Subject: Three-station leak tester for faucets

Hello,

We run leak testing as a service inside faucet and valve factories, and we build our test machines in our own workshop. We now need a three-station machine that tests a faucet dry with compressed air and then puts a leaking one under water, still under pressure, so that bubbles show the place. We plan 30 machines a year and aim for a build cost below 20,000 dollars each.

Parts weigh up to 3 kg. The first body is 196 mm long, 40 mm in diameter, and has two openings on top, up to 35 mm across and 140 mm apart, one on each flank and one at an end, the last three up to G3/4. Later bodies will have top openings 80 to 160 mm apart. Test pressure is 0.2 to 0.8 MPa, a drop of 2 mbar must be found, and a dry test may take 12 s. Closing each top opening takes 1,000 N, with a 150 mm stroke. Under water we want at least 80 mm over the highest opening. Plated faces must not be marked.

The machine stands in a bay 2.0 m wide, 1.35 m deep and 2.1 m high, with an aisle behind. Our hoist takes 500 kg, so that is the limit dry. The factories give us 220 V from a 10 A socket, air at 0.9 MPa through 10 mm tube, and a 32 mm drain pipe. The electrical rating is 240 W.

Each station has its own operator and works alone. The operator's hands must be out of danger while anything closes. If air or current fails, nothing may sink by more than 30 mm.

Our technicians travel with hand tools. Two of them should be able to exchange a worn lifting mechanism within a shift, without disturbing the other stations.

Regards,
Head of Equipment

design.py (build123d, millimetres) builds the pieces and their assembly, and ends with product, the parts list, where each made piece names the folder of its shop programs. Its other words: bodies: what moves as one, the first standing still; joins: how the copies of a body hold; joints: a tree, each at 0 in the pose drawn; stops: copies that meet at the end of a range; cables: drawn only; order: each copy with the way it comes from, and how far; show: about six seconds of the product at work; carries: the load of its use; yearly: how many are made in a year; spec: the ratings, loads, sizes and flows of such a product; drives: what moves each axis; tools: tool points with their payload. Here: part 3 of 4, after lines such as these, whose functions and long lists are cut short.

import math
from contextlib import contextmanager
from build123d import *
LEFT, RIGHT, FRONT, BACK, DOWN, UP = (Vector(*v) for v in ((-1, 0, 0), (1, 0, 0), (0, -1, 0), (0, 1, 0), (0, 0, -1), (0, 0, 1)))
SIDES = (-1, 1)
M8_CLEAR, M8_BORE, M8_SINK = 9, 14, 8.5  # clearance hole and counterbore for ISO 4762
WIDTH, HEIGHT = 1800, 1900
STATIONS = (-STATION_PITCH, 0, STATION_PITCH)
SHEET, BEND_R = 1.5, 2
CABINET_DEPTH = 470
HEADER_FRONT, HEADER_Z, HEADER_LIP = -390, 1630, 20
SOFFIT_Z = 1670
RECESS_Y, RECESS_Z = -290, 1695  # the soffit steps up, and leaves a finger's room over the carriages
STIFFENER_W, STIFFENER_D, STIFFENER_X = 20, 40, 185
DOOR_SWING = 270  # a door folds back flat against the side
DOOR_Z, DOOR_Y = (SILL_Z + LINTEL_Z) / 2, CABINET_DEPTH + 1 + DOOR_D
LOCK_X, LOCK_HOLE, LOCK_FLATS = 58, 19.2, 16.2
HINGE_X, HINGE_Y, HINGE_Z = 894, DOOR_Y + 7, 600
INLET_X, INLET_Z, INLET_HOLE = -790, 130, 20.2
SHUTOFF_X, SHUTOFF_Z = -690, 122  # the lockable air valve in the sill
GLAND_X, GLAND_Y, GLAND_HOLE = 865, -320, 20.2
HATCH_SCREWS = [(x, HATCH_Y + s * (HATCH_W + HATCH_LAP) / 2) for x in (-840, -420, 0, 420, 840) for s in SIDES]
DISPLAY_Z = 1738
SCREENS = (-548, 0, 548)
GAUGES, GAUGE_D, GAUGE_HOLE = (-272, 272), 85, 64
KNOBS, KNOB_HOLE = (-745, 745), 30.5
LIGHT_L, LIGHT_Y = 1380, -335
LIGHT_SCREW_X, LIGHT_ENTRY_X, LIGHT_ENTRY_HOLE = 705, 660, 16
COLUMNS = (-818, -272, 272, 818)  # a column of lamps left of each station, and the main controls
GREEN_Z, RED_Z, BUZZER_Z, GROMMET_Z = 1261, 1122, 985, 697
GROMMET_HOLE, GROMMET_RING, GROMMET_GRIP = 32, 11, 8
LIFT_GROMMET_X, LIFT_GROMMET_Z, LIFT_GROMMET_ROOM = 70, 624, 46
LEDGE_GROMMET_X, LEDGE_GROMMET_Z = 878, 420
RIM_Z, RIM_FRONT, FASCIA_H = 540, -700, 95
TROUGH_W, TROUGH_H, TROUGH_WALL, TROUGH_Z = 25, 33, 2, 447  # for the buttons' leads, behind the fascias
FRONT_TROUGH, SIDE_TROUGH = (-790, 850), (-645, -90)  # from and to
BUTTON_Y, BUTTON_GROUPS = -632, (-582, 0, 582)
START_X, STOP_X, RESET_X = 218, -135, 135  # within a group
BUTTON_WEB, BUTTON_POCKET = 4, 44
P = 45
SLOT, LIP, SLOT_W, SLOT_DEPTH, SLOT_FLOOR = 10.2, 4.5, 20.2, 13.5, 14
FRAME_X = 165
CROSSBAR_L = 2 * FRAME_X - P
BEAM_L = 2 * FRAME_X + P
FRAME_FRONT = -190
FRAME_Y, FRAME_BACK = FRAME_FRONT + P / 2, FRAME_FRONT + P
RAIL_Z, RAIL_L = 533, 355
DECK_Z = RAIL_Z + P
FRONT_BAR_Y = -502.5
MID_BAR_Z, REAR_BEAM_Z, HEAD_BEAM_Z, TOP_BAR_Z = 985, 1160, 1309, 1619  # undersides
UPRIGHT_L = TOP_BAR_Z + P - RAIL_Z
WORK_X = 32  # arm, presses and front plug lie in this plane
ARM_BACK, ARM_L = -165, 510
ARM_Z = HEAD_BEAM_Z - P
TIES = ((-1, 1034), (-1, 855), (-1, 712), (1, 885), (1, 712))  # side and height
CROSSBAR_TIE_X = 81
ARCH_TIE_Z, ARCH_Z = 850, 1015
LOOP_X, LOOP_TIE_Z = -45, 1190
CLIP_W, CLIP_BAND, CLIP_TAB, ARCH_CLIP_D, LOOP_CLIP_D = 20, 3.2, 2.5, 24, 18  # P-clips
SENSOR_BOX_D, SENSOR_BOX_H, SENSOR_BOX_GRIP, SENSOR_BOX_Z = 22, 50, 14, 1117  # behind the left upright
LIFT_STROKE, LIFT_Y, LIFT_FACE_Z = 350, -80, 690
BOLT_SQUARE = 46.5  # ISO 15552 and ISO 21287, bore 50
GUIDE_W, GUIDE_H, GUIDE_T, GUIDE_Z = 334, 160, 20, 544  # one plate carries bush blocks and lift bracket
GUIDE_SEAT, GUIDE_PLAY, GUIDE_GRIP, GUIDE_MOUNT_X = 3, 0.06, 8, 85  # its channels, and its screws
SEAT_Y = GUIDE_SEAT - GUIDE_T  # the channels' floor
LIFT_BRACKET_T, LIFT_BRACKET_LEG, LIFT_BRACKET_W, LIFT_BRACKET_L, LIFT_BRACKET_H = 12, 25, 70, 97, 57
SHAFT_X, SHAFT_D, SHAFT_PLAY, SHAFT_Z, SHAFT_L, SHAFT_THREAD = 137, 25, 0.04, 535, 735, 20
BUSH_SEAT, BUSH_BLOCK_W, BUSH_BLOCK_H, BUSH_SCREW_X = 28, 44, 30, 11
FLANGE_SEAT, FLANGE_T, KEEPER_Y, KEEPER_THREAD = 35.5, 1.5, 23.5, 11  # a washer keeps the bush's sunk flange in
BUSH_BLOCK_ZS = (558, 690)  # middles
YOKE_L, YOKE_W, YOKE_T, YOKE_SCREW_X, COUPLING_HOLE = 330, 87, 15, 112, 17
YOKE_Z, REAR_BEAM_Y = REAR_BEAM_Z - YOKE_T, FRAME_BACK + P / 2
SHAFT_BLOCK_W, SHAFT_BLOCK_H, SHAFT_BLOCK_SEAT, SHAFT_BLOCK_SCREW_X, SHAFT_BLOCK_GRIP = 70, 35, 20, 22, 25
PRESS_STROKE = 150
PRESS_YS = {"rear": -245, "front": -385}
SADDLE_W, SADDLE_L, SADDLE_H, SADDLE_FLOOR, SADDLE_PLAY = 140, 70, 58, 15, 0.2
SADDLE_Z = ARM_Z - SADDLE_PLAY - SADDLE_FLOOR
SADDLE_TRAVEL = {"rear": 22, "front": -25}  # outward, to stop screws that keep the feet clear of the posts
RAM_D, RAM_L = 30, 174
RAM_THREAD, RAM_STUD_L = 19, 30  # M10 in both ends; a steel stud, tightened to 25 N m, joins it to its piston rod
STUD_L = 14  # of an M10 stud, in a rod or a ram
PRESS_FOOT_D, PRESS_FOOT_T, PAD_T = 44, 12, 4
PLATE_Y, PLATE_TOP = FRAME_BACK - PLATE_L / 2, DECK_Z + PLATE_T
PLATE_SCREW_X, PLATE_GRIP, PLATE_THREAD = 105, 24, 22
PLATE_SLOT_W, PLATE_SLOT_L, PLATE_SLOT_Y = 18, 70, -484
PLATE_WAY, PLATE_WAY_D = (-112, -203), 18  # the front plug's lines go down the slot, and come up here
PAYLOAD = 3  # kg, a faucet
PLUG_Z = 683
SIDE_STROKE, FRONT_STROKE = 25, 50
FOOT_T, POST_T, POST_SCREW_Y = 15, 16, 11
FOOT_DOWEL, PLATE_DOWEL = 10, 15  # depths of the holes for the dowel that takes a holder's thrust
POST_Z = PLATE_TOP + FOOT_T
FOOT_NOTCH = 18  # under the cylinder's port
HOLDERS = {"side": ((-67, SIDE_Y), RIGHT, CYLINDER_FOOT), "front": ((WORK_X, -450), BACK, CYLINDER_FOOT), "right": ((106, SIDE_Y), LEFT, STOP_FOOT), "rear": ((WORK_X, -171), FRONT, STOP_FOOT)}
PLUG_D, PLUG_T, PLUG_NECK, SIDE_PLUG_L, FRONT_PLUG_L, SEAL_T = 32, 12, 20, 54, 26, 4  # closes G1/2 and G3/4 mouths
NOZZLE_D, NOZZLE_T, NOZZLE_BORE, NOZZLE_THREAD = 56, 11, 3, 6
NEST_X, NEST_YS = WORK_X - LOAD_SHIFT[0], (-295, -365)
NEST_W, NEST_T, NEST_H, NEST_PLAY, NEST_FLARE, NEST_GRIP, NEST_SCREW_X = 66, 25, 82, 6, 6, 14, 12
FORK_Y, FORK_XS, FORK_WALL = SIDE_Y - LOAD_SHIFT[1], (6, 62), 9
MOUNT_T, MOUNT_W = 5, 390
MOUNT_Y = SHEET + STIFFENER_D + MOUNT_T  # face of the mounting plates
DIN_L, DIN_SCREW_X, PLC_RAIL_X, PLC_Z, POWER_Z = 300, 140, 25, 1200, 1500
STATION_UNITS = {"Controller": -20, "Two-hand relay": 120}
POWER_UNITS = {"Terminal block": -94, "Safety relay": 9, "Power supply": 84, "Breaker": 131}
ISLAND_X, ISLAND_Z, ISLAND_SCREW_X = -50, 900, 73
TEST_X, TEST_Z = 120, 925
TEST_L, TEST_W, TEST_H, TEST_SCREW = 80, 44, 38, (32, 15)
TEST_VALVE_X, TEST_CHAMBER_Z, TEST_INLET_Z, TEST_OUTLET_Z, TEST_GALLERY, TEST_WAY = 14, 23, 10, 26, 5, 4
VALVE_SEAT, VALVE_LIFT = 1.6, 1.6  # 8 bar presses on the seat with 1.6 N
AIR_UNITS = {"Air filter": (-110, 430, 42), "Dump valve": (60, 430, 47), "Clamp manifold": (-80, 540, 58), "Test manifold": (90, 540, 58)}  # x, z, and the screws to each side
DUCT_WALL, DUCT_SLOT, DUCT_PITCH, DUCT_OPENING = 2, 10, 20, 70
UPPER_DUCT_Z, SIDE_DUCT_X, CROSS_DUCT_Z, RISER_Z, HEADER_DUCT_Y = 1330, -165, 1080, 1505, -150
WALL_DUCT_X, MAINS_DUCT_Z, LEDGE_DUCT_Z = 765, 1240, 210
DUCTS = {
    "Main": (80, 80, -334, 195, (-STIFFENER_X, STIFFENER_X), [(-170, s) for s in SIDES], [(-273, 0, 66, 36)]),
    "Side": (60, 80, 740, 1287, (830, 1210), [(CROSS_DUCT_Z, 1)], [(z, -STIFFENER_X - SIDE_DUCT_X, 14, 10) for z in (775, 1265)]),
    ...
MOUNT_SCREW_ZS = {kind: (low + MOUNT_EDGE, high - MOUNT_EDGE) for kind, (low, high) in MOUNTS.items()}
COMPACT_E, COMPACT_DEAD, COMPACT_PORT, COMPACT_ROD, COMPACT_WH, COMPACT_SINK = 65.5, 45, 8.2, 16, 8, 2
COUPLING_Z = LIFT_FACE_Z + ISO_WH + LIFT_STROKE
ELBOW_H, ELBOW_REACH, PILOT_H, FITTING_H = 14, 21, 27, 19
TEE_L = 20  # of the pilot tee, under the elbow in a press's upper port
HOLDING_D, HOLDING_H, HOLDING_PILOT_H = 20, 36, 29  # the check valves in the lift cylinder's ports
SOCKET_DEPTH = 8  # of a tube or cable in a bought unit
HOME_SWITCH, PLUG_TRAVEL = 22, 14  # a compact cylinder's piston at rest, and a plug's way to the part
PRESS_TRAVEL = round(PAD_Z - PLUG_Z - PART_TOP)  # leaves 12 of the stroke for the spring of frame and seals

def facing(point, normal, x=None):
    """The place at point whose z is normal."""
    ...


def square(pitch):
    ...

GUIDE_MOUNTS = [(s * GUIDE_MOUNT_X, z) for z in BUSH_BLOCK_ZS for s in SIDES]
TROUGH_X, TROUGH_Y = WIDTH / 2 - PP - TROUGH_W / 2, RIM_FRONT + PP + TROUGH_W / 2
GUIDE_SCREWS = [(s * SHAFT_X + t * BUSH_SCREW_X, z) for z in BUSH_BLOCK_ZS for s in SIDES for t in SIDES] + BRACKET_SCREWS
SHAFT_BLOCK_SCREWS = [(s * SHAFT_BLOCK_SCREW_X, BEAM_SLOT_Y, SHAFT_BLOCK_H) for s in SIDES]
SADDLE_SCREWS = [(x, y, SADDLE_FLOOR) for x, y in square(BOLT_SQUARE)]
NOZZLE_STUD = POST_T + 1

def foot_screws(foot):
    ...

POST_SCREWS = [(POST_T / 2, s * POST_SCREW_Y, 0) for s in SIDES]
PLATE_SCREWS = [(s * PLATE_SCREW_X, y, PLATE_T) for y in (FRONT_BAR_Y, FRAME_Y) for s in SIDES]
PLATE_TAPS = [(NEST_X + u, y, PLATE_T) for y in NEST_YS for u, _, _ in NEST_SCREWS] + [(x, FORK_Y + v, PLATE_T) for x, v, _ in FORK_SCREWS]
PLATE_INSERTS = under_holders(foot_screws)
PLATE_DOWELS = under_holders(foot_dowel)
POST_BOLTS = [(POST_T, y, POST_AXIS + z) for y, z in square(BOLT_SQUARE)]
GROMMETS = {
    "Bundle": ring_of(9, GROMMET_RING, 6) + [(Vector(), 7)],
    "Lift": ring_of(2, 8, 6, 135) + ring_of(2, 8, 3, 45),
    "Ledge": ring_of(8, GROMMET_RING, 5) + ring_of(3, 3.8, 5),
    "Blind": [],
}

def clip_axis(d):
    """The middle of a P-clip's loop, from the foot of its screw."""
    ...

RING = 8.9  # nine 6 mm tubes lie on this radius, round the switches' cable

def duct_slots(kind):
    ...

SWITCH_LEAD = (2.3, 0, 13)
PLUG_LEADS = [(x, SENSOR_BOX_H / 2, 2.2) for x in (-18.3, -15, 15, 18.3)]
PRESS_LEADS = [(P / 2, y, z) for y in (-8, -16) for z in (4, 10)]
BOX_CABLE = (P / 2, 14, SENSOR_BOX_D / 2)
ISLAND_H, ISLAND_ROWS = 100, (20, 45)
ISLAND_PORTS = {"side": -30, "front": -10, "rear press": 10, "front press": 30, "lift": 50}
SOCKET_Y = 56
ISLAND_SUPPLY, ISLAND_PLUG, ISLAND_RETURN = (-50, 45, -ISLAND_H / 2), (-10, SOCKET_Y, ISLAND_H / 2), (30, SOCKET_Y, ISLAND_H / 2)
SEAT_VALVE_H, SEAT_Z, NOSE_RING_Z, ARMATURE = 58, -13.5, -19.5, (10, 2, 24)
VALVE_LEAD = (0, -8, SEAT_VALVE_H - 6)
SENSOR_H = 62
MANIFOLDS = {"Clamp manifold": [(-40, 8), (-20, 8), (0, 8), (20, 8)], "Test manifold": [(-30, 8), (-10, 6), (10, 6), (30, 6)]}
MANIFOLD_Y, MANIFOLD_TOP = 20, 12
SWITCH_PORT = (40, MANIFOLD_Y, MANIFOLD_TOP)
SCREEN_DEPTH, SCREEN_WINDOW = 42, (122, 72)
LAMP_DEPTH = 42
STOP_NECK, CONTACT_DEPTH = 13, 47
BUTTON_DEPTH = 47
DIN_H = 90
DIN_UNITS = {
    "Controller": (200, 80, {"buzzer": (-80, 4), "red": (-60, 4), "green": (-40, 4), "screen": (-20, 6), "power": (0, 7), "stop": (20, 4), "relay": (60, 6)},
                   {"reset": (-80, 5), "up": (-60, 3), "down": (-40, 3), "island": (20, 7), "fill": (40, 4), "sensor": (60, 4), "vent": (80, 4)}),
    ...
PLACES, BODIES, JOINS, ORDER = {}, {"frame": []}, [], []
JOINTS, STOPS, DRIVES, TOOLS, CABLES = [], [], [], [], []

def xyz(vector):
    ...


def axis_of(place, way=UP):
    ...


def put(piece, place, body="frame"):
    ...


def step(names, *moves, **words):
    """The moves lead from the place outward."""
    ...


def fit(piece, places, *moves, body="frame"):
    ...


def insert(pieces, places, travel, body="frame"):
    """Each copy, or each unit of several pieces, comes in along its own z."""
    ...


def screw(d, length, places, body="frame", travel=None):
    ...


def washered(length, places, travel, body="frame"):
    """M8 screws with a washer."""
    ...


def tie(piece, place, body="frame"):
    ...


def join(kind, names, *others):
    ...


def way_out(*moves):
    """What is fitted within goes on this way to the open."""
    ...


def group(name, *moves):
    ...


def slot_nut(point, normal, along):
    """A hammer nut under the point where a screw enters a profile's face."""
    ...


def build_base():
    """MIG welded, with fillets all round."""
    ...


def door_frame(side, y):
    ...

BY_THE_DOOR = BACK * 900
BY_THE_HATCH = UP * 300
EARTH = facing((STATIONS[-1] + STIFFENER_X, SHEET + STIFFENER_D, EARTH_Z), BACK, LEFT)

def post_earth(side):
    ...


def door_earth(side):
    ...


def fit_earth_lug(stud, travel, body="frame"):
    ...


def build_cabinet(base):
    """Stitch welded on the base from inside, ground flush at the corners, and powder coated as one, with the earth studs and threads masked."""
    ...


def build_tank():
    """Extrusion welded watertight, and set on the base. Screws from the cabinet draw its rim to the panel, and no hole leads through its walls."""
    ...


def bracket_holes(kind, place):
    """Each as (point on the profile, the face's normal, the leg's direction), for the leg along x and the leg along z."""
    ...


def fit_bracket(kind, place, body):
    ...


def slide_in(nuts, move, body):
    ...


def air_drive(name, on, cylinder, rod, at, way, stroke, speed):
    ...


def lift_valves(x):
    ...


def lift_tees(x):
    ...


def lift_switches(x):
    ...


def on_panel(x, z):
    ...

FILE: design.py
def build_lift(n, x, panel):
    """It is built on its guide plate and run on the bench, where the switches are set. Coupling and nut are set with thread locker."""
    body, at = f"lift {n}", Pos(x, LIFT_Y, LIFT_FACE_Z)
    join("snap", insert("Lift grommet", [on_panel(x + LIFT_GROMMET_X, LIFT_GROMMET_Z)], 10), panel)
    with group(f"lift unit {n}", FRONT * 100, UP * 330, FRONT * 700):
        fit("Guide plate", [Pos(X=x)])
        with group(f"lift cylinder {n}", FRONT * 60):
            cylinder, rod = put("Lift cylinder", at * Rot(Z=-90)), put("Lift rod", at * Pos(Z=LIFT_STROKE), body)
            step([cylinder, rod])
            fit("Lift bracket", [Pos(x, 0, LIFT_FACE_Z)], UP * 480)
            screw(8, 25, [at * Pos(u, v, LIFT_BRACKET_T) for u, v in square(BOLT_SQUARE)])
            for piece, place in zip(("Upper holding valve", "Holding valve"), lift_valves(x)):
                insert(piece, [place], 20)
            insert("Lift tee", lift_tees(x), 20)
            join("clamp", fit("Reed switch", lift_switches(x), FRONT * 15), cylinder)
            fit("Rod coupling", [Pos(x, LIFT_Y, COUPLING_Z)], UP * 50, body=body)
        for z, way in zip(BUSH_BLOCK_ZS, (DOWN, UP)):
            for s in SIDES:
                place = facing(Vector(x + s * SHAFT_X, LIFT_Y, z) + way * BUSH_BLOCK_H / 2, way, RIGHT * way.Z)
                with group(f"{'upper' if way == UP else 'lower'} {'left' if s < 0 else 'right'} guide {n}", FRONT * 60):
                    housing = fit("Bush block", [place])
                    join("press", insert("Bush", [place * Pos(Z=-FLANGE_T)], 30), *housing)
                    washered(10, [place * Pos(Y=KEEPER_Y)], 20)
        screw(8, 20, [facing((x + u, SEAT_Y + GUIDE_GRIP, z), BACK) for u, z in GUIDE_SCREWS], travel=40)
        fit("Guide shaft", [Pos(x + s * SHAFT_X, LIFT_Y, SHAFT_Z) for s in SIDES], UP * 200, body=body)
        fit("Yoke", [Pos(x, LIFT_Y, YOKE_Z)], UP * 140, body=body)
        insert("Nut M16x1.5", [Pos(x, LIFT_Y, REAR_BEAM_Z)], 40, body)
    screw(8, 30, [facing((x + u, -GUIDE_T, z), FRONT) for u, z in GUIDE_MOUNTS], travel=750)
    air_drive(body, "frame", cylinder, rod, at.position, UP, -LIFT_STROKE, 200)


def arch_clip(x):
    return facing((x - FRAME_X, FRAME_BACK, ARCH_Z - clip_axis(ARCH_CLIP_D).X), BACK, UP)


def loop_clip(x):
    return facing((x + LOOP_X - clip_axis(LOOP_CLIP_D).X, FRAME_BACK, REAR_BEAM_Z + P / 2), FRONT)


def sensor_box(x):
    return facing((x - FRAME_X, FRAME_BACK, SENSOR_BOX_Z), BACK)


def build_carriage(n, x):
    body, bar_z = f"lift {n}", RAIL_Z + P / 2
    corners = {(s, z): facing((x + s * CROSSBAR_L / 2, FRAME_Y, z), DOWN, LEFT * s) for s in SIDES for z in (MID_BAR_Z, TOP_BAR_Z)}
    knees = {s: facing((x + s * FRAME_X, FRAME_FRONT, DECK_Z), UP, FRONT) for s in SIDES}
    head = facing((x + WORK_X, FRAME_FRONT - P, HEAD_BEAM_Z), UP, FRONT)
    beams = ((FRAME_BACK, REAR_BEAM_Z, BACK), (FRAME_FRONT, HEAD_BEAM_Z, FRONT))
    beam_holes = lambda s, y, z: [Vector(x + s * FRAME_X, y, z + P + t * P / 2) for t in SIDES]
    across = lambda y, z: facing((x - CROSSBAR_L / 2, y, z), RIGHT)
    deck_nuts = lambda y: [slot_nut((x + s * PLATE_SCREW_X, y, DECK_Z), UP, RIGHT) for s in SIDES]
    bolts = lambda y: [facing((x + s * (CROSSBAR_L / 2 + LIP), y, bar_z), RIGHT * s) for s in SIDES]
    yoke_holes = [Vector(x + s * YOKE_SCREW_X, REAR_BEAM_Y, REAR_BEAM_Z) for s in SIDES]
    block_holes = [Vector(x + s * SHAFT_X + u, REAR_BEAM_Y, REAR_BEAM_Z + 2 * P) for s in SIDES for u, _, _ in SHAFT_BLOCK_SCREWS]
    uprights = {}

    def upright(s, *moves):
        uprights[s] = fit("Upright", [facing((x + s * FRAME_X, FRAME_Y, RAIL_Z), UP, RIGHT * s)], *moves, body=body)[0]
        holes = bracket_holes("Rail bracket", knees[s])[1] + [hole for z in (MID_BAR_Z, TOP_BAR_Z) for hole in bracket_holes("Corner bracket", corners[s, z])[1]]
        holes += [(p, way, UP) for y, z, way in beams for p in beam_holes(s, y, z)]
        holes += [(place.position, BACK, UP) for place in (arch_clip(x), sensor_box(x)) if s < 0]
        slide_in([slot_nut(*hole) for hole in holes], UP * UPRIGHT_L, body)

    with group(f"tall frame {n}", FRONT * 60, DOWN * 60, FRONT * 240, UP * 200):
        upright(-1)
        with group(f"rear base bar {n}", DOWN * 60):
            fit("Base bar", [across(FRAME_Y, bar_z)], body=body)
            insert("Central bolt", bolts(FRAME_Y), 40, body)
        crossbars = fit("Crossbar", [across(FRAME_Y, z + P / 2) for z in (MID_BAR_Z, TOP_BAR_Z)], RIGHT * 40, body=body)
        slide_in(deck_nuts(FRAME_Y) + [slot_nut(*hole) for place in corners.values() for hole in bracket_holes("Corner bracket", place)[0]], RIGHT * CROSSBAR_L, body)
        upright(1, UP * 40, RIGHT * 40)
        for place in corners.values():
            fit_bracket("Corner bracket", place, body)
        for y, z, way in beams:
            fit("Beam", [facing((x - BEAM_L / 2, y + way.Y * P / 2, z + P), RIGHT, DOWN * way.Y)], way * 40, body=body)
        nuts = [slot_nut(p, DOWN, RIGHT) for p in yoke_holes] + [slot_nut(p, UP, RIGHT) for p in block_holes] + [slot_nut(loop_clip(x).position, FRONT, RIGHT)]
        slide_in(nuts + [slot_nut(p, way, RIGHT) for p, way, _ in bracket_holes("Head bracket", head)[1]], RIGHT * BEAM_L, body)
        screw(8, 40, [facing(p + way * (P - SLOT_DEPTH), way) for y, z, way in beams for s in SIDES for p in beam_holes(s, y, z)], body)
        for piece, place, grip, length in (("Arch clip", arch_clip(x), CLIP_TAB, 12), ("Loop clip", loop_clip(x), CLIP_TAB, 12), ("Sensor box", sensor_box(x), SENSOR_BOX_GRIP, 25)):
            insert(piece, [place], 100, body)
            screw(8, length, [place * Pos(Z=grip)], body, 100)
    screw(8, 25, [facing(p + DOWN * YOKE_T, DOWN) for p in yoke_holes], body)
    fit("Shaft block", [Pos(x + s * SHAFT_X, LIFT_Y, REAR_BEAM_Z + 2 * P) for s in SIDES], UP * 40, body=body)
    screw(8, 35, [Pos(p + UP * SHAFT_BLOCK_GRIP) for p in block_holes], body)
    screw(10, 30, [Pos(x + s * SHAFT_X, LIFT_Y, REAR_BEAM_Z + 2 * P + SHAFT_BLOCK_H) for s in SIDES], body)

    with group(f"deck {n}", UP * 40, FRONT * 550):
        fit("Base bar", [across(FRONT_BAR_Y, bar_z)], body=body)
        slide_in(deck_nuts(FRONT_BAR_Y), RIGHT * CROSSBAR_L, body)
        insert("Central bolt", bolts(FRONT_BAR_Y), 40, body)
        rails = [fit("Rail", [facing((x + s * FRAME_X, FRAME_FRONT, bar_z), FRONT, RIGHT * s)], BACK * 80, body=body)[0] for s in SIDES]
        slide_in([slot_nut(*hole) for place in knees.values() for hole in bracket_holes("Rail bracket", place)[0]], FRONT * RAIL_L, body)
        for rail, cap in zip(rails, insert("Rail cap", [facing((x + s * FRAME_X, FRAME_FRONT - RAIL_L, bar_z), FRONT) for s in SIDES], 20, body)):
            join("press", [cap], rail)
    for place in knees.values():
        fit_bracket("Rail bracket", place, body)
    ties = [(Pos(x + s * FRAME_X, FRAME_Y, z), uprights[s]) for s, z in TIES]
    for place, bar in ties + [(facing((x + s * CROSSBAR_TIE_X, FRAME_Y, MID_BAR_Z + P / 2), RIGHT, DOWN), crossbars[0]) for s in SIDES]:
        join("tie", [tie("Profile tie", place, body)], bar)
    return head


def cylinder_ports(cylinder, stroke, outlet):
    """The fittings of a compact cylinder, at its rear and its front."""
    return [facing((cylinder * Pos(0, -COMPACT_E / 2, z)).position, axis_of(cylinder, FRONT), outlet) for z in (COMPACT_PORT, COMPACT_DEAD + stroke - COMPACT_PORT)]


def cylinder_switches(cylinder, slots, travel):
    """One tells that the piston is home, the other that it has closed on the part. Slots are given by their angle."""
    return [cylinder * Rot(Z=angle) * Pos(COMPACT_E / 2, 0, HOME_SWITCH + along) for angle, along in zip(slots, (0, travel))]


def build_cylinder(name, on, place, stroke, speed, fittings, switches):
    """Returns the place of its rod's end."""
    cylinder, rod = put(f"Cylinder {stroke}", place, on), put(f"Rod {stroke}", place, name)
    step([cylinder, rod])
    for piece, port in fittings:
        insert(piece, [port], 20, on)
    for switch in switches:
        join("clamp", fit("Reed switch", [switch], axis_of(switch, RIGHT) * 15, body=on), cylinder)
    air_drive(name, on, cylinder, rod, place.position, axis_of(place), stroke, speed)
    return place * Pos(Z=COMPACT_DEAD + stroke + COMPACT_WH)


def fit_tip(piece, length, rubber, place, body):
    tip = insert(piece, [place], 25, body)
    join("snap", insert(rubber, [place * Pos(Z=length)], 10, body), *tip)


def holder_place(x, kind):
    (u, y), way, _ = HOLDERS[kind]
    return facing((x + u, y, PLATE_TOP), UP, way)


def holder_axis(x, kind, along):
    """On the plugs' height, so far inward from the post's outer face; y is up."""
    (u, y), way, _ = HOLDERS[kind]
    return facing(Vector(x + u, y, PLUG_Z) + way * along, way, UP.cross(way))


# Stroke, length, the fittings at the rear and the front, and the switches' slots. The throttles are on the valve island.
PLUGS = {"side": (SIDE_STROKE, SIDE_PLUG_L, ("Plain elbow", "Plain elbow"), (0, 90)), "front": (FRONT_STROKE, FRONT_PLUG_L, ("Plain elbow", "Fitting"), (0, 180))}


def plug_cylinder(x, kind):
    return holder_axis(x, kind, -COMPACT_DEAD - PLUGS[kind][0])


def plug_ports(x, kind):
    return cylinder_ports(plug_cylinder(x, kind), PLUGS[kind][0], BACK)


def plug_switches(x, kind):
    return cylinder_switches(plug_cylinder(x, kind), PLUGS[kind][3], PLUG_TRAVEL)


def nozzle_elbow(x):
    return facing(holder_axis(x, "right", POST_T - NOZZLE_STUD).position, RIGHT, BACK)


def build_fixture(n, x):
    body = f"lift {n}"
    with group(f"fixture {n}", UP * 20, FRONT * 600):
        plate = fit("Fixture plate", [Pos(x, 0, DECK_Z)], body=body)[0]
        fit("Dowel", [Pos(x + u, y, PLATE_TOP - PLATE_DOWEL + 0.5) for u, y, _ in PLATE_DOWELS], UP * 30, body=body)
        insert("Thread insert", [Pos(x + u, y, PLATE_TOP) for u, y, _ in PLATE_INSERTS], 30, body)
        for kind, (_, way, foot) in HOLDERS.items():
            place = holder_place(x, kind)
            with group(f"{kind} holder {n}", UP * 130):
                if kind in PLUGS:
                    stroke, length, fittings, _ = PLUGS[kind]
                    rod_end = build_cylinder(f"{kind} plug {n}", body, plug_cylinder(x, kind), stroke, 100, zip(fittings, plug_ports(x, kind)), plug_switches(x, kind))
                    fit(f"{kind.title()} post", [place * Pos(Z=FOOT_T)], way * 30, body=body)
                    screw(8, 20, [place * facing((POST_T - M8_SINK, v, FOOT_T + z), RIGHT) for _, v, z in POST_BOLTS], body)
                    fit_tip(f"{kind.title()} plug", length, "Plug seal", rod_end, f"{kind} plug {n}")
                else:
                    fit("Stop post", [place * Pos(Z=FOOT_T)], body=body)
                fit("Cylinder foot" if kind in PLUGS else "Stop foot", [place], DOWN * 30, body=body)
                screw(8, 20, [place * facing((u, v, M8_SINK), DOWN) for u, v, _ in POST_SCREWS], body)
            screw(8, 30, [place * Pos(p) for p in foot_screws(foot)], body)
        fit_tip("Air nozzle", NOZZLE_T, "Seal block", holder_axis(x, "right", POST_T), body)
        insert("Nozzle elbow", [nozzle_elbow(x)], 20, body)
        fit_tip("Press foot", PRESS_FOOT_T, "Pad", holder_axis(x, "rear", POST_T), body)
        fit("Nest", [Pos(x + NEST_X, y, PLATE_TOP) for y in NEST_YS], UP * 130, body=body)
        fit("Fork", [Pos(x, FORK_Y, PLATE_TOP)], UP * 130, body=body)
        washered(35, [Pos(x + u, y, PLATE_TOP + NEST_GRIP) for u, y, _ in PLATE_TAPS], 130, body)
    with way_out(FRONT * 600):
        washered(35, [Pos(x + u, y, DECK_Z + PLATE_GRIP) for u, y, _ in PLATE_SCREWS], 200, body)
    TOOLS.append({"on": plate, "at": [x + WORK_X, sum(NEST_YS) / 2, PLUG_Z], "payload_kg": PAYLOAD})


def press_cylinder(x, kind):
    return facing((x + WORK_X, PRESS_YS[kind], SADDLE_Z), DOWN, BACK)


def press_ports(x, kind):
    return cylinder_ports(press_cylinder(x, kind), PRESS_STROKE, DOWN)


def pilot_tee(port):
    """In the socket of the elbow at that port; its x leads away from the cylinder."""
    return port * facing((ELBOW_REACH, 0, ELBOW_H), RIGHT, UP)


def press_switches(x, kind):
    return cylinder_switches(press_cylinder(x, kind), (0, 0), PRESS_TRAVEL)


def build_arm(n, x, head):
    body, z = f"lift {n}", ARM_Z + P / 2
    reach = SADDLE_L / 2 + 6.5  # from a saddle's middle to the stop screw whose head it touches
    stop_holes = {kind: Vector(x + WORK_X + P / 2, PRESS_YS[kind] + travel + math.copysign(reach, travel), ARM_Z) for kind, travel in SADDLE_TRAVEL.items()}
    saddles, clamps = {}, {}
    with group(f"arm {n}", FRONT * 600):
        arm = fit("Arm", [facing((x + WORK_X, ARM_BACK, z), FRONT)], body=body)[0]
        slide_in([slot_nut(*hole) for hole in bracket_holes("Head bracket", head)[0]] + [slot_nut(p, DOWN, BACK) for p in stop_holes.values()], FRONT * ARM_L, body)
        for kind, y in PRESS_YS.items():
            saddle, press = f"{kind} saddle {n}", f"{kind} press {n}"
            clamps[kind] = fit("Sliding nut", [slot_nut((x + WORK_X + s * P, y, z), RIGHT * s, BACK) for s in SIDES], FRONT * ARM_L, body=saddle)[0]
            with group(press, FRONT * ARM_L):
                ports = press_ports(x, kind)
                rod_end = build_cylinder(press, saddle, press_cylinder(x, kind), PRESS_STROKE, 150, zip(("Throttle elbow", "Press valve"), ports), press_switches(x, kind))
                join("press", insert("Pilot tee", [pilot_tee(ports[0])], 25, saddle), f"Throttle elbow-{len(PLACES['Throttle elbow'])}")
                saddles[kind] = fit("Saddle", [Pos(x + WORK_X, y, SADDLE_Z)], UP * 30, body=saddle)[0]
                screw(8, 20, [Pos(x + WORK_X + u, y + v, SADDLE_Z + SADDLE_FLOOR - M8_SINK) for u, v, _ in SADDLE_SCREWS], saddle)
                insert("Ram stud", [rod_end * Pos(Z=RAM_STUD_L - STUD_L)], 25, press)
                insert("Ram", [rod_end], 25, press)
                fit_tip("Press foot", PRESS_FOOT_T, "Pad", rod_end * Pos(Z=RAM_L), press)
            insert("Clamping lever", [facing((x + WORK_X + s * SADDLE_W / 2, y, z), RIGHT * s, DOWN) for s in SIDES], 45, saddle)
        stops = dict(zip(stop_holes, screw(8, 10, [facing(p, DOWN) for p in stop_holes.values()], body)))
        join("press", insert("Arm cap", [facing((x + WORK_X, ARM_BACK - ARM_L, z), FRONT)], 20, body), arm)
    fit_bracket("Head bracket", head, body)
    gap = PRESS_YS["rear"] - PRESS_YS["front"] - SADDLE_L
    for kind, travel in SADDLE_TRAVEL.items():
        name, inward = f"{kind} saddle {n}", -math.copysign(gap, travel)
        JOINTS.append({"name": name, "type": "slide", "on": body, "moves": name, "at": [x + WORK_X, PRESS_YS[kind], z], "axis": xyz(BACK), "range": sorted((travel, inward)), "holds_by": [clamps[kind], arm]})
        STOPS.append({"joint": name, "at": travel, "between": [saddles[kind], stops[kind]]})
        STOPS.append({"joint": name, "at": inward, "between": sorted(saddles.values(), key=lambda other: other != saddles[kind])})


def on_header(x):
    return facing((x, HEADER_FRONT, DISPLAY_Z), FRONT)


def on_ledge(x):
    return Pos(x, BUTTON_Y, RIM_Z)


def behind(places, wall=SHEET):
    return [place * facing((0, 0, -wall), DOWN) for place in places]


def fit_control(pieces, places, wall=SHEET, contacts=None):
    heads, inward = insert(pieces, places, 60), -axis_of(places[0])
    with way_out(*([BY_THE_DOOR] if inward == BACK else [FRONT * 150])):
        insert("Control nut", behind(places, wall), 200)
        for block_copy, head in zip(fit(contacts, places, inward * 200, LEFT * 30) if contacts else (), heads):
            join("snap", [block_copy], head)


GLAND = facing((GLAND_X, GLAND_Y, SOFFIT_Z), DOWN)

INLET = facing((INLET_X, CABINET_DEPTH, INLET_Z), BACK)
SHUTOFF = facing((SHUTOFF_X, CABINET_DEPTH, SHUTOFF_Z), BACK)
LIGHT = Pos(0, LIGHT_Y, SOFFIT_Z)
POINTER_ANGLES = (125, 100)
MAINS_PLUG = Pos(GLAND_X, BUTTON_Y, 0)  # on the floor


def build_controls(panel):
    stop = ("Stop button", "Stop head")
    fit_control(("Green lamp", "Green lens"), [on_panel(x, GREEN_Z) for x in COLUMNS])
    fit_control(("Red lamp", "Red lens"), [on_panel(x, RED_Z) for x in COLUMNS[:-1]])
    fit_control("Buzzer", [on_panel(x, BUZZER_Z) for x in COLUMNS[:-1]])
    fit_control("Main switch", [on_panel(COLUMNS[-1], RED_Z)], contacts="Switch contacts")
    fit_control(stop, [on_panel(COLUMNS[-1], BUZZER_Z)], contacts="Stop contacts")
    fit_control(stop, [on_ledge(g + STOP_X) for g in BUTTON_GROUPS], BUTTON_WEB, "Stop contacts")
    fit_control(("Start button", "Start cap"), [on_ledge(g + s * START_X) for g in BUTTON_GROUPS for s in SIDES], BUTTON_WEB)
    fit_control(("Reset button", "Reset cap"), [on_ledge(g + RESET_X) for g in BUTTON_GROUPS], BUTTON_WEB)
    grommets = insert("Bundle grommet", [on_panel(x, GROMMET_Z) for x in COLUMNS[:-1]], 10) + insert("Blind grommet", [on_panel(COLUMNS[-1], GROMMET_Z)], 10)
    join("snap", grommets + insert("Ledge grommet", [on_panel(LEDGE_GROMMET_X, LEDGE_GROMMET_Z)], 10), panel)
    screens, gauges, knobs = ([on_header(x) for x in xs] for xs in (SCREENS, GAUGES, KNOBS))
    for screen, clip in zip(insert(("Screen", "Screen glass"), screens, 60), fit("Screen clip", screens, BACK * 60, BY_THE_HATCH)):
        join("clamp", [clip], screen)
    for place, angle in zip(gauges, POINTER_ANGLES):
        case, dial, window = (put(piece, place) for piece in ("Gauge", "Gauge dial", "Gauge window"))
        pointer = put("Gauge pointer", place * Rot(Z=angle))
        step([case, dial, pointer, window], FRONT * 60)
        JOINS.extend([[dial, case, "glue"], [pointer, dial, "press"], [window, case, "press"]])  # the gauge comes assembled by its maker
    with way_out(BY_THE_HATCH):
        insert("Gauge nut", behind(gauges), 60)
    valves = fit("Regulator", knobs, BACK * 70, BY_THE_HATCH) + fit("Shut-off valve", [SHUTOFF], FRONT * 60, UP * 120, BY_THE_DOOR)
    insert("Panel nut", knobs + [SHUTOFF], 30)
    for knob, valve in zip(insert("Regulator knob", knobs, 30) + insert("Shut-off knob", [SHUTOFF], 30), valves):
        join("snap", [knob], valve)
    light = [put("Work light", LIGHT), put("Diffuser", LIGHT)]
    step(light, DOWN * 80, FRONT * 150)
    join("glue", light[1:], light[0])  # the batten comes sealed
    with way_out(FRONT * 150):
        insert("Tapping screw", [LIGHT * facing((s * LIGHT_SCREW_X, 0, -3), DOWN) for s in SIDES], 80)
        insert("Cable gland", [GLAND], 80)
    insert("Air inlet", [INLET], 40)
    with way_out(LEFT * 55, BY_THE_HATCH):
        insert("Locknut M20", behind([GLAND]), 40)
    fit_earth_lug(EARTH, BY_THE_DOOR.length)
    with way_out(BY_THE_DOOR):
        for s in SIDES:
            fit_earth_lug(post_earth(s), 60)
    with way_out(UP * 100, BY_THE_DOOR):
        insert("Locknut M20", behind([INLET]), 40)
    fit("Mains plug", [MAINS_PLUG], RIGHT * 100)


def mounted(x, z):
    return Pos(x, MOUNT_Y, z)


def through_a_door(x):
    """The way out from the cabinet's front wall, for something wide whose middle is at x."""
    return BACK * 180, RIGHT * (math.copysign(WIDTH / 4, x) - x), BY_THE_DOOR


@contextmanager
def mount(kind, x):
    """A mounting plate is fitted out on the bench."""
    with group(f"{kind} plate {STATIONS.index(x) + 1}", *through_a_door(x)):
        fit(f"{kind.title()} plate", [mounted(x, 0)])
        yield
    insert("Tapping screw", [facing((x + s * STIFFENER_X, MOUNT_Y, z), BACK) for s in SIDES for z in MOUNT_SCREW_ZS[kind]], 550)


def fit_unit(piece, x, z, screw_x, flange=5):
    name = fit(piece, [mounted(x, z)], BACK * 40)[0]
    screw(4, flange + MOUNT_T, [facing((x + s * screw_x, MOUNT_Y + flange, z), BACK) for s in SIDES])
    return name


def air_unit(piece):
    x, z, _ = AIR_UNITS[piece]
    return mounted(STATIONS[0] + x, z)


def din_unit(piece, x=STATIONS[-1]):
    return mounted(x + STATION_UNITS[piece], PLC_Z) if piece in STATION_UNITS else mounted(x + POWER_UNITS[piece], POWER_Z)


def test_block(x):
    return facing((x + TEST_X, MOUNT_Y, TEST_Z), BACK)


def test_ports(x):
    at = test_block(x)
    return {"in": at * facing((-TEST_L / 2, 0, TEST_INLET_Z), LEFT), "out": at * facing((TEST_L / 2, 0, TEST_OUTLET_Z), RIGHT), "sensor": at * facing((0, -TEST_W / 2, TEST_OUTLET_Z), FRONT),
            "exhaust": at * facing((TEST_VALVE_X, TEST_W / 2, TEST_INLET_Z), BACK), "fill": at * Pos(-TEST_VALVE_X, 0, TEST_H), "vent": at * Pos(TEST_VALVE_X, 0, TEST_H)}


PRESSURE_SWITCH = air_unit("Clamp manifold") * Pos(SWITCH_PORT)
RISER = facing((STATIONS[1] - STIFFENER_X, SHEET + STIFFENER_D, RISER_Z), BACK, UP)
HEADER_DUCT = Pos(0, HEADER_DUCT_Y, RECESS_Z + SHEET)
LIDS = []


def main_duct(x, z):
    return facing((x, SHEET + STIFFENER_D, z), BACK)


def side_duct(x):
    return facing((x + SIDE_DUCT_X, MOUNT_Y, 0), BACK, UP)


def cross_duct(x):
    return facing((x, MOUNT_Y, CROSS_DUCT_Z), BACK)


def wall_duct(z):
    return facing((WALL_DUCT_X, SHEET, z), BACK, UP)


def fit_duct(kind, place, screw_piece=None, on_the_bench=False):
    """Its lid goes on when the lines are in."""
    start, end, screws = DUCTS[kind][2:5]
    way = [BY_THE_HATCH] if kind == "Header" else through_a_door((place * Pos(X=(start + end) / 2)).position.X)
    duct = fit(f"{kind} duct", [place], *([BACK * 100] if on_the_bench else way))
    insert(screw_piece, [place * Pos(u, 0, DUCT_WALL) for u in screws], 100 if on_the_bench else 550)
    LIDS.append((f"{kind} lid", place, way, duct[0]))
    return duct


def build_station_plate(n, x):
    rail = fit_unit("DIN rail", x + PLC_RAIL_X, PLC_Z, DIN_SCREW_X, 1)
    for piece in STATION_UNITS:
        join("clamp", fit(piece, [din_unit(piece, x)], RIGHT * DIN_L), rail)
    fit_unit("Valve island", x + ISLAND_X, ISLAND_Z, ISLAND_SCREW_X)
    ports = test_ports(x)
    with group(f"test block {n}", BACK * 60):
        fit("Test block", [test_block(x)])
        for kind, lift in (("fill", 0), ("vent", VALVE_LIFT)):  # without current the part is vented
            name, place = f"{kind} valve {n}", ports[kind]
            with group(name, BACK * 30):
                unit = [put(f"{kind.title()} valve", place), put(f"{kind.title()} plunger", place * Pos(Z=lift), name)]
                step(unit)
                fit("O-ring", [place * Pos(Z=NOSE_RING_Z)], FRONT * 10)
            # The valve's own coil moves the plunger, and its spring holds it at rest
            JOINTS.append({"name": name, "type": "slide", "on": "frame", "moves": name, "at": xyz(place.position), "axis": xyz(BACK), "range": [-lift, VALVE_LIFT - lift], "holds_by": unit})
        insert("Pressure sensor", [ports["sensor"]], 20)
        insert("Plain elbow", [ports["in"], ports["out"]], 20)
        insert("Silencer", [ports["exhaust"]], 20)
    screw(4, 45, [test_block(x) * Pos(s * TEST_SCREW[0], s * TEST_SCREW[1], TEST_H) for s in SIDES])
    fit_duct("Side", side_duct(x), "Screw M4x6", on_the_bench=True)
    fit_duct("Short", cross_duct(x), "Screw M4x6", on_the_bench=True)


def build_inside(panel, soffit):
    for n, x in enumerate(STATIONS, 1):
        with mount("station", x):
            build_station_plate(n, x)
    with mount("power", STATIONS[-1]):
        rail = fit_unit("DIN rail", STATIONS[-1], POWER_Z, DIN_SCREW_X, 1)
        for piece in POWER_UNITS:
            join("clamp", fit(piece, [din_unit(piece)], RIGHT * DIN_L), rail)
    with mount("air", STATIONS[0]):
        for piece, (u, z, screw_x) in AIR_UNITS.items():
            fit_unit(piece, STATIONS[0] + u, z, screw_x)
        insert("Pressure switch", [PRESSURE_SWITCH], 20)
    for z in (GROMMET_Z, UPPER_DUCT_Z):
        for x in STATIONS:
            fit_duct("Main", main_duct(x, z), "Tapping screw")
    fit_duct("Short", RISER, "Tapping screw")
    for z in (LEDGE_DUCT_Z, MAINS_DUCT_Z):
        join("glue", fit_duct("Wall", wall_duct(z)), panel)
    join("glue", fit_duct("Header", HEADER_DUCT), soffit)


def close_up():
    for piece, place, way, duct in LIDS:
        join("snap", fit(piece, [place], *way), duct)
    fit("Hatch", [Pos(Z=HEIGHT)], UP * 40)
    insert("Tapping screw", [Pos(x, y, HEIGHT + SHEET) for x, y in HATCH_SCREWS], 30)


DOORS = dict(zip(SIDES, ("left", "right")))


def build_doors(posts):
    # The hinges' halves are welded on before coating, and the doors are hung by driving in the pins
    for (s, name), post in zip(DOORS.items(), posts):
        door, lock, frame = f"{name} door", f"{name} lock", door_frame(s, DOOR_Y)
        hinges = [door_frame(s, HINGE_Y) * Pos(HINGE_X, t * HINGE_Z) for t in SIDES]
        barrel = frame * Pos(LOCK_X, 0)
        with group(door, RIGHT * s * 20, BACK * 60):
            pan = fit("Door", [frame], body=door)
            for place in hinges:
                leaf, base = put("Hinge leaf", place, door), put("Hinge base", place)
                step([leaf, base], RIGHT * s * 30)
                join("weld", [leaf], *pan)
                join("weld", [base], post)
            join("weld", insert("Earth stud", [door_earth(s)], 40, door), *pan)
            fit_earth_lug(door_earth(s), 40, door)
            insert("Lock barrel", [barrel], 60, door)
            insert("Lock nut", behind([barrel]), 60, door)
            fit("Lock cam", [barrel * Rot(Z=180)], FRONT * 60, body=lock)
        JOINTS.append({"name": lock, "type": "hinge", "on": door, "moves": lock, "at": xyz(barrel.position), "axis": xyz(BACK * -s), "range": [0, 90], "holds_by": [BODIES[lock][0], f"Lock barrel-{len(PLACES['Lock barrel'])}"]})
        JOINTS.append({"name": door, "type": "hinge", "on": "frame", "moves": door, "at": xyz(hinges[0].position), "axis": xyz(DOWN * s), "range": [0, DOOR_SWING], "after": {lock: 90}, "holds_by": "hand"})


panel_copy, soffit_copy, hinge_posts = build_cabinet(build_base())
build_tank()
for number, station in enumerate(STATIONS, 1):
    build_lift(number, station, panel_copy)
    head_bracket = build_carriage(number, station)
    build_fixture(number, station)
    build_arm(number, station, head_bracket)
build_controls(panel_copy)
build_inside(panel_copy, soffit_copy)


# ---------------------------------------------------------------- tubes and cables

ORANGE_TUBE, BLUE_TUBE, LEAD, EARTH_WIRE = "#f0552c plastic", "#1f74d8 plastic", "black rubber", "#7fb52a plastic"
BEND = 3.5  # radius, in diameters
LANES = [(across, 16 + 7 * k) for across in (0, 7, -7) for k in range(7)]  # in a duct: from its middle, and from its lid
TROUGH_LANES = [(across, TROUGH_Z + 5 + 5.5 * k) for k in range(4) for across in (-6, 0, 6)]  # from its middle, and the height
ARCH_TIE_Y = -85
TIED_Y, CROSS_Y = FRAME_BACK + 3.5, FRAME_BACK + 10.5  # lines under the ties, and those that cross them
PAIR = 3.1  # two tubes side by side lie so far from their middle
LOOP_TOP, LOOP_LOW, LOOP_KNEE = 1228, 1008, 1100
LOOP_YS = {"rear": -290, "front": -340}
UNDER_PLATE_Z = RAIL_Z + P / 2
LIFT_RISER_Y, PILOT_PASS_Z = -38, 460  # the lift's lower tube rises behind the pilot tubes
EARTH_LOOP = 220  # slack of a door's earth wire


def run(body, d, corners):
    """Points and directions of a line that goes straight from corner to corner, and bends round each."""
    corners = [Vector(*c) for c in corners]
    corners = [c for k, c in enumerate(corners) if k == 0 or (c - corners[k - 1]).length > 0.01]
    legs = [b - a for a, b in zip(corners, corners[1:])]
    need = [0] + [BEND * d * math.tan(math.radians(a.get_angle(b)) / 2) for a, b in zip(legs, legs[1:])] + [0]
    room = [min(1, leg.length / (a + b + 1e-6)) for leg, a, b in zip(legs, need, need[1:])]
    cut = [0] + [n * min(a, b) for n, a, b in zip(need[1:], room, room[1:])] + [0]
    points = []
    for start, leg, a, b in zip(corners, legs, cut, cut[1:]):
        way = leg.normalized()
        for point in (start + way * a, start + leg - way * b):
            if not points or (point - Vector(*points[-1][1])).length > 1:
                points.append([body, xyz(point), xyz(way)])
    return points


def lay(d, finish, *runs):
    """Between two runs the line hangs free."""
    CABLES.append({"d": d, "finish": finish, "through": [point for body, corners in runs for point in run(body, d, corners)]})


def beside(corners, offset):
    """The corners of a line that keeps this offset from another."""
    result = [corners[0] + offset]
    for before, corner, after in zip(corners, corners[1:], corners[2:]):
        a, b = (corner - before).normalized(), (after - corner).normalized()
        mitre = offset - a * (offset.dot(a + b) / a.dot(a + b))
        result.append(corner + mitre)
        offset = mitre - b * mitre.dot(b)
    return result + [corners[-1] + offset]


def moved(point, x=None, y=None, z=None):
    return Vector(*(old if new is None else new for old, new in zip(point, (x, y, z))))


def socket(place, point=(0, 0, 0), way=UP, depth=SOCKET_DEPTH, out=12):
    """The end of a line in its socket, and its first corner, so far out."""
    mouth, way = (place * Pos(point)).position, axis_of(place, way)
    return [mouth - way * (depth - 0.1), mouth + way * out]


def elbow_socket(place):
    return socket(place, (ELBOW_REACH, 0, ELBOW_H), RIGHT, 17)


def switch_socket(place):
    return socket(place, SWITCH_LEAD, UP, 4)


def terminal(piece, name, x=STATIONS[-1], out=12):
    _, _, above, below = DIN_UNITS[piece]
    way, (u, _) = (UP, above[name]) if name in above else (DOWN, below[name])
    return socket(din_unit(piece, x), (u, SOCKET_Y, way.Z * DIN_H / 2), way, out=out)


def lamp_socket(x, z):
    return socket(on_panel(x, z), (0, 0, -LAMP_DEPTH), DOWN, out=4)


def manifold_port(piece, k):
    return socket(air_unit(piece), (MANIFOLDS[piece][k][0], MANIFOLD_Y, MANIFOLD_TOP))


def contact(place, way):
    return socket(place, (way.X * 19, -5, 8 - CONTACT_DEPTH), way, 6)


def button(x, way, y=-4):
    return socket(on_ledge(x), (way.X * 10, y, 8 - BUTTON_DEPTH), way, 6)


def grommet_hole(kind, k, x, z):
    return (on_panel(x, z) * Pos(GROMMETS[kind][k][0])).position


class Way:
    """A duct, or a row of them, and the lanes that are taken in it."""

    def __init__(self, kind, place, row=(0,)):
        self.width, self.depth, start, end = DUCTS[kind][:4]
        self.place, self.ends, self.taken = place, (row[0] + start, row[-1] + end), []
        self.slots = [u + slot for u in row for slot in duct_slots(kind)]

    def local(self, point):
        return (self.place.inverse() * Pos(point)).position

    def point(self, along, lane, across=None):
        return (self.place * Pos(along, lane[0] if across is None else across, self.depth - lane[1])).position

    def nearest_end(self, point, lane):
        return self.point(min(self.ends, key=lambda end: abs(end - self.local(point).X)), lane)

    def enter(self, corners, lane):
        """Leads a line on into its lane: by the nearest slot, by an open end, or through the floor."""
        before, last = self.local(corners[-2]), self.local(corners[-1])
        if abs(last.Y) < self.width / 2:
            return corners + [self.point(last.X, lane, last.Y) if self.ends[0] < last.X < self.ends[1] else self.nearest_end(corners[-1], lane)]
        slot = min(self.slots, key=lambda slot: abs(slot - last.X))
        head_on = abs((last - before).normalized().Y) > 0.7
        gate = self.point(slot, lane, math.copysign(self.width / 2 + 12, last.Y) if head_on else last.Y)
        return corners + ([] if head_on and abs(slot - last.X) < 0.5 else [gate]) + [self.point(slot, lane)]

    def junction(self, other, lane):
        here, there = self.point(sum(self.ends) / 2, lane), other.point(sum(other.ends) / 2, lane)
        if abs(axis_of(self.place, RIGHT).dot(axis_of(other.place, RIGHT))) > 0.5:
            return [self.nearest_end(there, lane), other.nearest_end(here, lane)]
        a, b = self.point(self.local(there).X, lane), other.point(other.local(here).X, lane)
        return [a, b] if (a - b).length > 10 else [(a + b) / 2]


LOWER, UPPER = (Way("Main", main_duct(0, z), STATIONS) for z in (GROMMET_Z, UPPER_DUCT_Z))
SIDE = {x: Way("Side", side_duct(x)) for x in STATIONS}
CROSS = {x: Way("Short", cross_duct(x)) for x in STATIONS}
TO_HEADER = [Way("Short", RISER), Way("Header", HEADER_DUCT)]
LEDGE_WAY, MAINS_WAY = (Way("Wall", wall_duct(z)) for z in (LEDGE_DUCT_Z, MAINS_DUCT_Z))


def ducted(start, ways, end, lanes=LANES):
    """Corners from one socket to another, in the freest lane of these ducts."""
    lane = min(lanes, key=lambda lane: sum(way.taken.count(lane) for way in ways))
    for way in ways:
        way.taken.append(lane)
    return ways[0].enter(start, lane) + [corner for a, b in zip(ways, ways[1:]) for corner in a.junction(b, lane)] + ways[-1].enter(end, lane)[::-1]


def link(d, finish, start, ways, end, lanes=LANES):
    lay(d, finish, ("frame", ducted(start, ways, end, lanes)))


def jumper(d, finish, start, end):
    lay(d, finish, ("frame", start + end[::-1]))


def into_trough(start, lane):
    """From a button, over the front trough's wall and down into it."""
    (end, corner), (across, z) = start, lane
    way = (corner - end).normalized()
    return start + [moved(corner + way * 35, y=TROUGH_Y + across), moved(corner + way * 75, y=TROUGH_Y + across, z=z)]


def from_ledge(k, start, ways, end):
    """The k-th lead along the troughs, and through its hole into the cabinet."""
    across, z = lane = TROUGH_LANES[k]
    x, hole = TROUGH_X - across, grommet_hole("Ledge", k, LEDGE_GROMMET_X, LEDGE_GROMMET_Z)
    if start[1].X < FRONT_TROUGH[1] - 75:
        way = into_trough(start, lane) + [Vector(x, TROUGH_Y + across, z)]
    else:
        way = [start[0], moved(start[0], x=x), moved(start[0], x=x, y=SIDE_TROUGH[0] + 50), Vector(x, SIDE_TROUGH[0] + 100, z)]
    way += [Vector(x, SIDE_TROUGH[1] + 12, z), moved(hole, x=x, y=-45), moved(hole, y=-8), hole + BACK * 20]
    link(5, LEAD, way, [LEDGE_WAY, LOWER, *ways], end)


def island_port(x, name, row):
    return socket(mounted(x + ISLAND_X, ISLAND_Z), (ISLAND_PORTS[name], ISLAND_ROWS[row], -ISLAND_H / 2), DOWN)


def lay_carriage(n, x, column):
    """Nine tubes and the switches' cable leave the panel in an arch, which ends in a clip behind the left upright."""
    carriage, colours = f"lift {n}", (ORANGE_TUBE, BLUE_TUBE)
    clip, riser = ((place * Pos(clip_axis(d))).position for place, d in ((arch_clip(x), ARCH_CLIP_D), (loop_clip(x), LOOP_CLIP_D)))
    tied, crown = Vector(column, ARCH_TIE_Y, ARCH_TIE_Z), moved(clip, x=column)
    lean = (crown - tied).normalized()
    spine = [Vector(column, 20, GROMMET_Z), tied - lean * ((ARCH_TIE_Z - GROMMET_Z) / lean.Z), tied - lean * 20, tied + lean * 2.4, crown, clip + LEFT * CLIP_W]
    tie("Arch tie", facing(tied, lean, LEFT))  # it sways with the arch as the lift moves

    def bundled(k, finish, start, ways, onward, *saddle):
        """The line in the grommet's k-th hole; onward gives its corners from the clip on."""
        offset = grommet_hole("Bundle", k, column, GROMMET_Z) - moved(spine[0], y=0)
        wide, close = beside(spine, offset), beside(spine, offset * RING / GROMMET_RING)
        lay(GROMMETS["Bundle"][k][1], finish, ("frame", ducted(start, ways, wide[1::-1]) + close[2:4]), (carriage, [close[-1], *onward(close[-1])]), *saddle)

    def over_crossbar(p, k):
        return [moved(p, x=clip.X + CLIP_W), Vector(x - CROSSBAR_TIE_X - 15, TIED_Y, MID_BAR_Z + 10 + 6 * k)]

    trunk = socket(sensor_box(x), BOX_CABLE, RIGHT, out=35)
    bundled(9, LEAD, terminal("Two-hand relay", "switches", x), [CROSS[x], SIDE[x], LOWER], lambda p: [moved(p, x=trunk[1].X), *trunk[::-1]])
    # Test air goes along the middle bar, and down behind the right upright to the nozzle.
    end = elbow_socket(nozzle_elbow(x))[0]
    to_nozzle = [Vector(x + FRAME_X, TIED_Y, MID_BAR_Z + 10), Vector(x + FRAME_X, TIED_Y, PLUG_Z), moved(end, y=TIED_Y), end]
    bundled(0, ORANGE_TUBE, elbow_socket(test_ports(x)["out"]), [LOWER], lambda p: over_crossbar(p, 0) + to_nozzle)

    # The plugs' lines go down behind the left upright; those of the front plug go on under the plate.
    _, middle_tie, low_tie = (z for s, z in TIES if s < 0)

    def under_plate(offset, knee, rise):
        hole = Vector(x + PLATE_WAY[0], PLATE_WAY[1], knee.Z) + offset
        return [moved(knee, x=hole.X), hole, moved(hole, z=UNDER_PLATE_Z), moved(rise, z=UNDER_PLATE_Z), rise]

    for k, kind in enumerate(PLUGS):
        for row, (port, switch, s) in enumerate(zip(plug_ports(x, kind), plug_switches(x, kind), SIDES)):
            lane = Vector(clip.X + PAIR * (4 * k + 2 * row - 3), TIED_Y, low_tie - 5)
            end = elbow_socket(port)[0] if PLUGS[kind][2][row] != "Fitting" else socket(port, (0, 0, FITTING_H), UP, 17)[0]
            if kind == "side":
                knee = Vector(lane.X, (TIED_Y, CROSS_Y)[row], end.Z)
                tail = [knee, moved(knee, x=end.X), end]
            else:
                knee = moved(lane, z=PLUG_Z - 28 + 7 * row)
                tail = [knee, *under_plate(RIGHT * s * PAIR, knee, end if row else moved(end, y=PLATE_SLOT_Y + 13)), end]
            down = lambda p: [*(moved(p, x=clip.X + 2 * CLIP_W + p.Z - ARCH_Z, z=z) for z in (p.Z, ARCH_Z - 50)), moved(lane, z=middle_tie + 30), lane, *tail]
            bundled(4 - k - 2 * row, colours[row], island_port(x, kind, row), [LOWER], down)
            plug, (end, corner) = socket(sensor_box(x), PLUG_LEADS[2 - 2 * k + row], BACK)[0], switch_socket(switch)
            if kind == "side":
                knee = moved(plug, z=PLUG_Z + 7 * row)
                tail = [knee, moved(knee, x=corner.X), *([moved(knee, x=corner.X, y=FRAME_Y), moved(corner, y=FRAME_FRONT - 15)] if row else [])]
            else:
                knee, rise = moved(plug, z=PLATE_TOP + 9 + 4 * row), Vector(x + WORK_X + s * (FOOT_NOTCH / 2 - 2.5), PLATE_SLOT_Y + 19, POST_Z + 12)
                tail = [knee, *under_plate(BACK * s * 5.5, knee, rise), moved(corner, z=rise.Z)]
            lay(3, LEAD, (carriage, [plug, *tail, corner, end]))

    # The presses' lines go up through a clip on the rear beam, and hang in loops from the head.
    for k, (kind, y) in enumerate(LOOP_YS.items()):
        saddle, leg = f"{kind} saddle {n}", Vector(riser.X, y, LOOP_TIE_Z)
        tie("Loop tie", Pos(leg), carriage)
        upper, lower = press_ports(x, kind)
        lay(4, BLUE_TUBE, (saddle, [socket(pilot_tee(upper), (PILOT_H - ELBOW_H, 0, TEE_L))[0], socket(lower, (-ELBOW_REACH, 0, PILOT_H), LEFT)[0]]))

        def loop(up, down, bottom, *tail):
            top = LOOP_TOP + up.Y - riser.Y
            return [moved(up, z=top), moved(down, z=top), down], (saddle, [moved(down, z=bottom + 25), moved(down, z=bottom), moved(tail[0], z=bottom), *tail])

        for row, (port, switch, s) in enumerate(zip(press_ports(x, kind), press_switches(x, kind), SIDES)):
            end = (elbow_socket(port) if row else socket(pilot_tee(port), (0, 0, TEE_L), UP, 17))[0]
            up = riser + Vector(s * PAIR, SIDES[k] * PAIR)
            aside = [] if row else [end + Vector(0, -13 * SIDES[k], -100), end + DOWN * 35]  # past the lower elbow
            head, hanging = loop(up, leg + RIGHT * s * PAIR, LOOP_LOW + 10 * row, *aside, end)

            def rise(p):
                bar = over_crossbar(p, 4 - k - 2 * row)
                return [*bar, moved(bar[-1], x=up.X), Vector(up.X, TIED_Y, MID_BAR_Z + P + 20), moved(up, z=LOOP_KNEE), *head]

            bundled(5 + k + 2 * row, colours[row], island_port(x, f"{kind} press", row), [LOWER], rise, hanging)
            (plug, corner), (end, _) = socket(sensor_box(x), PRESS_LEADS[2 * k + row], RIGHT), switch_socket(switch)
            up = riser + (RIGHT, BACK)[row] * SIDES[k] * (LOOP_CLIP_D / 2 - 1.8)
            aside = [] if row else [end + Vector(-14, 0, -60), end + DOWN * 20]  # past the lower switch
            head, hanging = loop(up, leg + BACK * s * 4.2, LOOP_LOW + 22 + 4 * row, *aside, end)
            lay(3, LEAD, (carriage, [plug, corner, moved(up, x=riser.X - 35, z=plug.Z), moved(up, z=plug.Z), *head]), hanging)


def lay_lift(x):
    """The lift cylinder stands still. The tee in each holding valve pilots the other one."""
    hole = lambda k: grommet_hole("Lift", k, x + LIFT_GROMMET_X, LIFT_GROMMET_Z)
    through = lambda k: [moved(hole(k), y=-GUIDE_T - 5), hole(k) + BACK * 20]
    for row, (tee, other, switch, finish, name) in enumerate(zip(lift_tees(x), lift_valves(x)[::-1], lift_switches(x), (ORANGE_TUBE, BLUE_TUBE), ("up", "down"))):
        end, corner = elbow_socket(tee)
        way = [moved(end, y=LIFT_RISER_Y), moved(hole(row), y=LIFT_RISER_Y), through(row)[1]] if row else [corner, *through(row)]
        link(6, finish, [end, *way], [LOWER], island_port(x, "lift", row))
        branch, pilot = socket(tee, (ELBOW_REACH, 0, PILOT_H), RIGHT, out=14), socket(other, (ELBOW_REACH, 0, HOLDING_PILOT_H), RIGHT, out=50)
        aside = moved(branch[1], x=pilot[1].X) if row else moved(branch[1], y=pilot[1].Y)  # so that the two pass each other
        jumper(4, BLUE_TUBE, branch + [moved(branch[1], z=branch[1].Z + SIDES[row] * 30), moved(aside, z=PILOT_PASS_Z)], pilot)
        end, z = switch_socket(switch)[0], LIFT_GROMMET_Z - 18 - 8 * row
        link(3, LEAD, [end, moved(end, z=z), moved(end, x=hole(2 + row).X + 12, z=z), *through(2 + row)], [LOWER, SIDE[x], CROSS[x]], terminal("Controller", name, x))


def lay_station(n, x, column, group_x):
    island, ports = mounted(x + ISLAND_X, ISLAND_Z), test_ports(x)
    plc, relay = (lambda name: terminal("Controller", name, x)), (lambda name: terminal("Two-hand relay", name, x))
    lay_carriage(n, x, column)
    lay_lift(x)
    link(8, BLUE_TUBE, manifold_port("Clamp manifold", n), [LOWER], socket(island, ISLAND_SUPPLY, DOWN))
    link(6, ORANGE_TUBE, manifold_port("Test manifold", 4 - n), [LOWER], elbow_socket(ports["in"]))
    link(7, LEAD, terminal("Terminal block", f"power {n}"), [UPPER], plc("power"))
    link(5, LEAD, terminal("Terminal block", f"valves {n}"), [UPPER], relay("power"))
    link(4, LEAD, terminal("Safety relay", f"stop {n}"), [UPPER], plc("stop"))
    link(6, LEAD, relay("controller"), [UPPER], plc("relay"))
    link(5, LEAD, relay("island"), [UPPER, SIDE[x], CROSS[x]], socket(island, ISLAND_RETURN))
    link(7, LEAD, plc("island"), [CROSS[x]], socket(island, ISLAND_PLUG))
    link(6, LEAD, plc("screen"), [UPPER, *TO_HEADER], socket(on_header(SCREENS[n - 1]), (0, 0, -SCREEN_DEPTH), DOWN))
    link(4, LEAD, plc("sensor"), [CROSS[x]], socket(ports["sensor"], (0, 0, SENSOR_H), out=4))
    for name in ("fill", "vent"):
        link(4, LEAD, plc(name), [CROSS[x]], socket(ports[name], VALVE_LEAD, FRONT, out=30))
    for name, z in (("green", GREEN_Z), ("red", RED_Z), ("buzzer", BUZZER_Z)):
        link(4, LEAD, plc(name), [UPPER, SIDE[x]], lamp_socket(column, z))
    for k, (u, end) in enumerate(((-START_X, relay("left hand")), (RESET_X, plc("reset")), (START_X, relay("right hand")))):
        from_ledge(3 * (n - 1) + k, button(group_x + u, RIGHT), [SIDE[x], CROSS[x]], end)
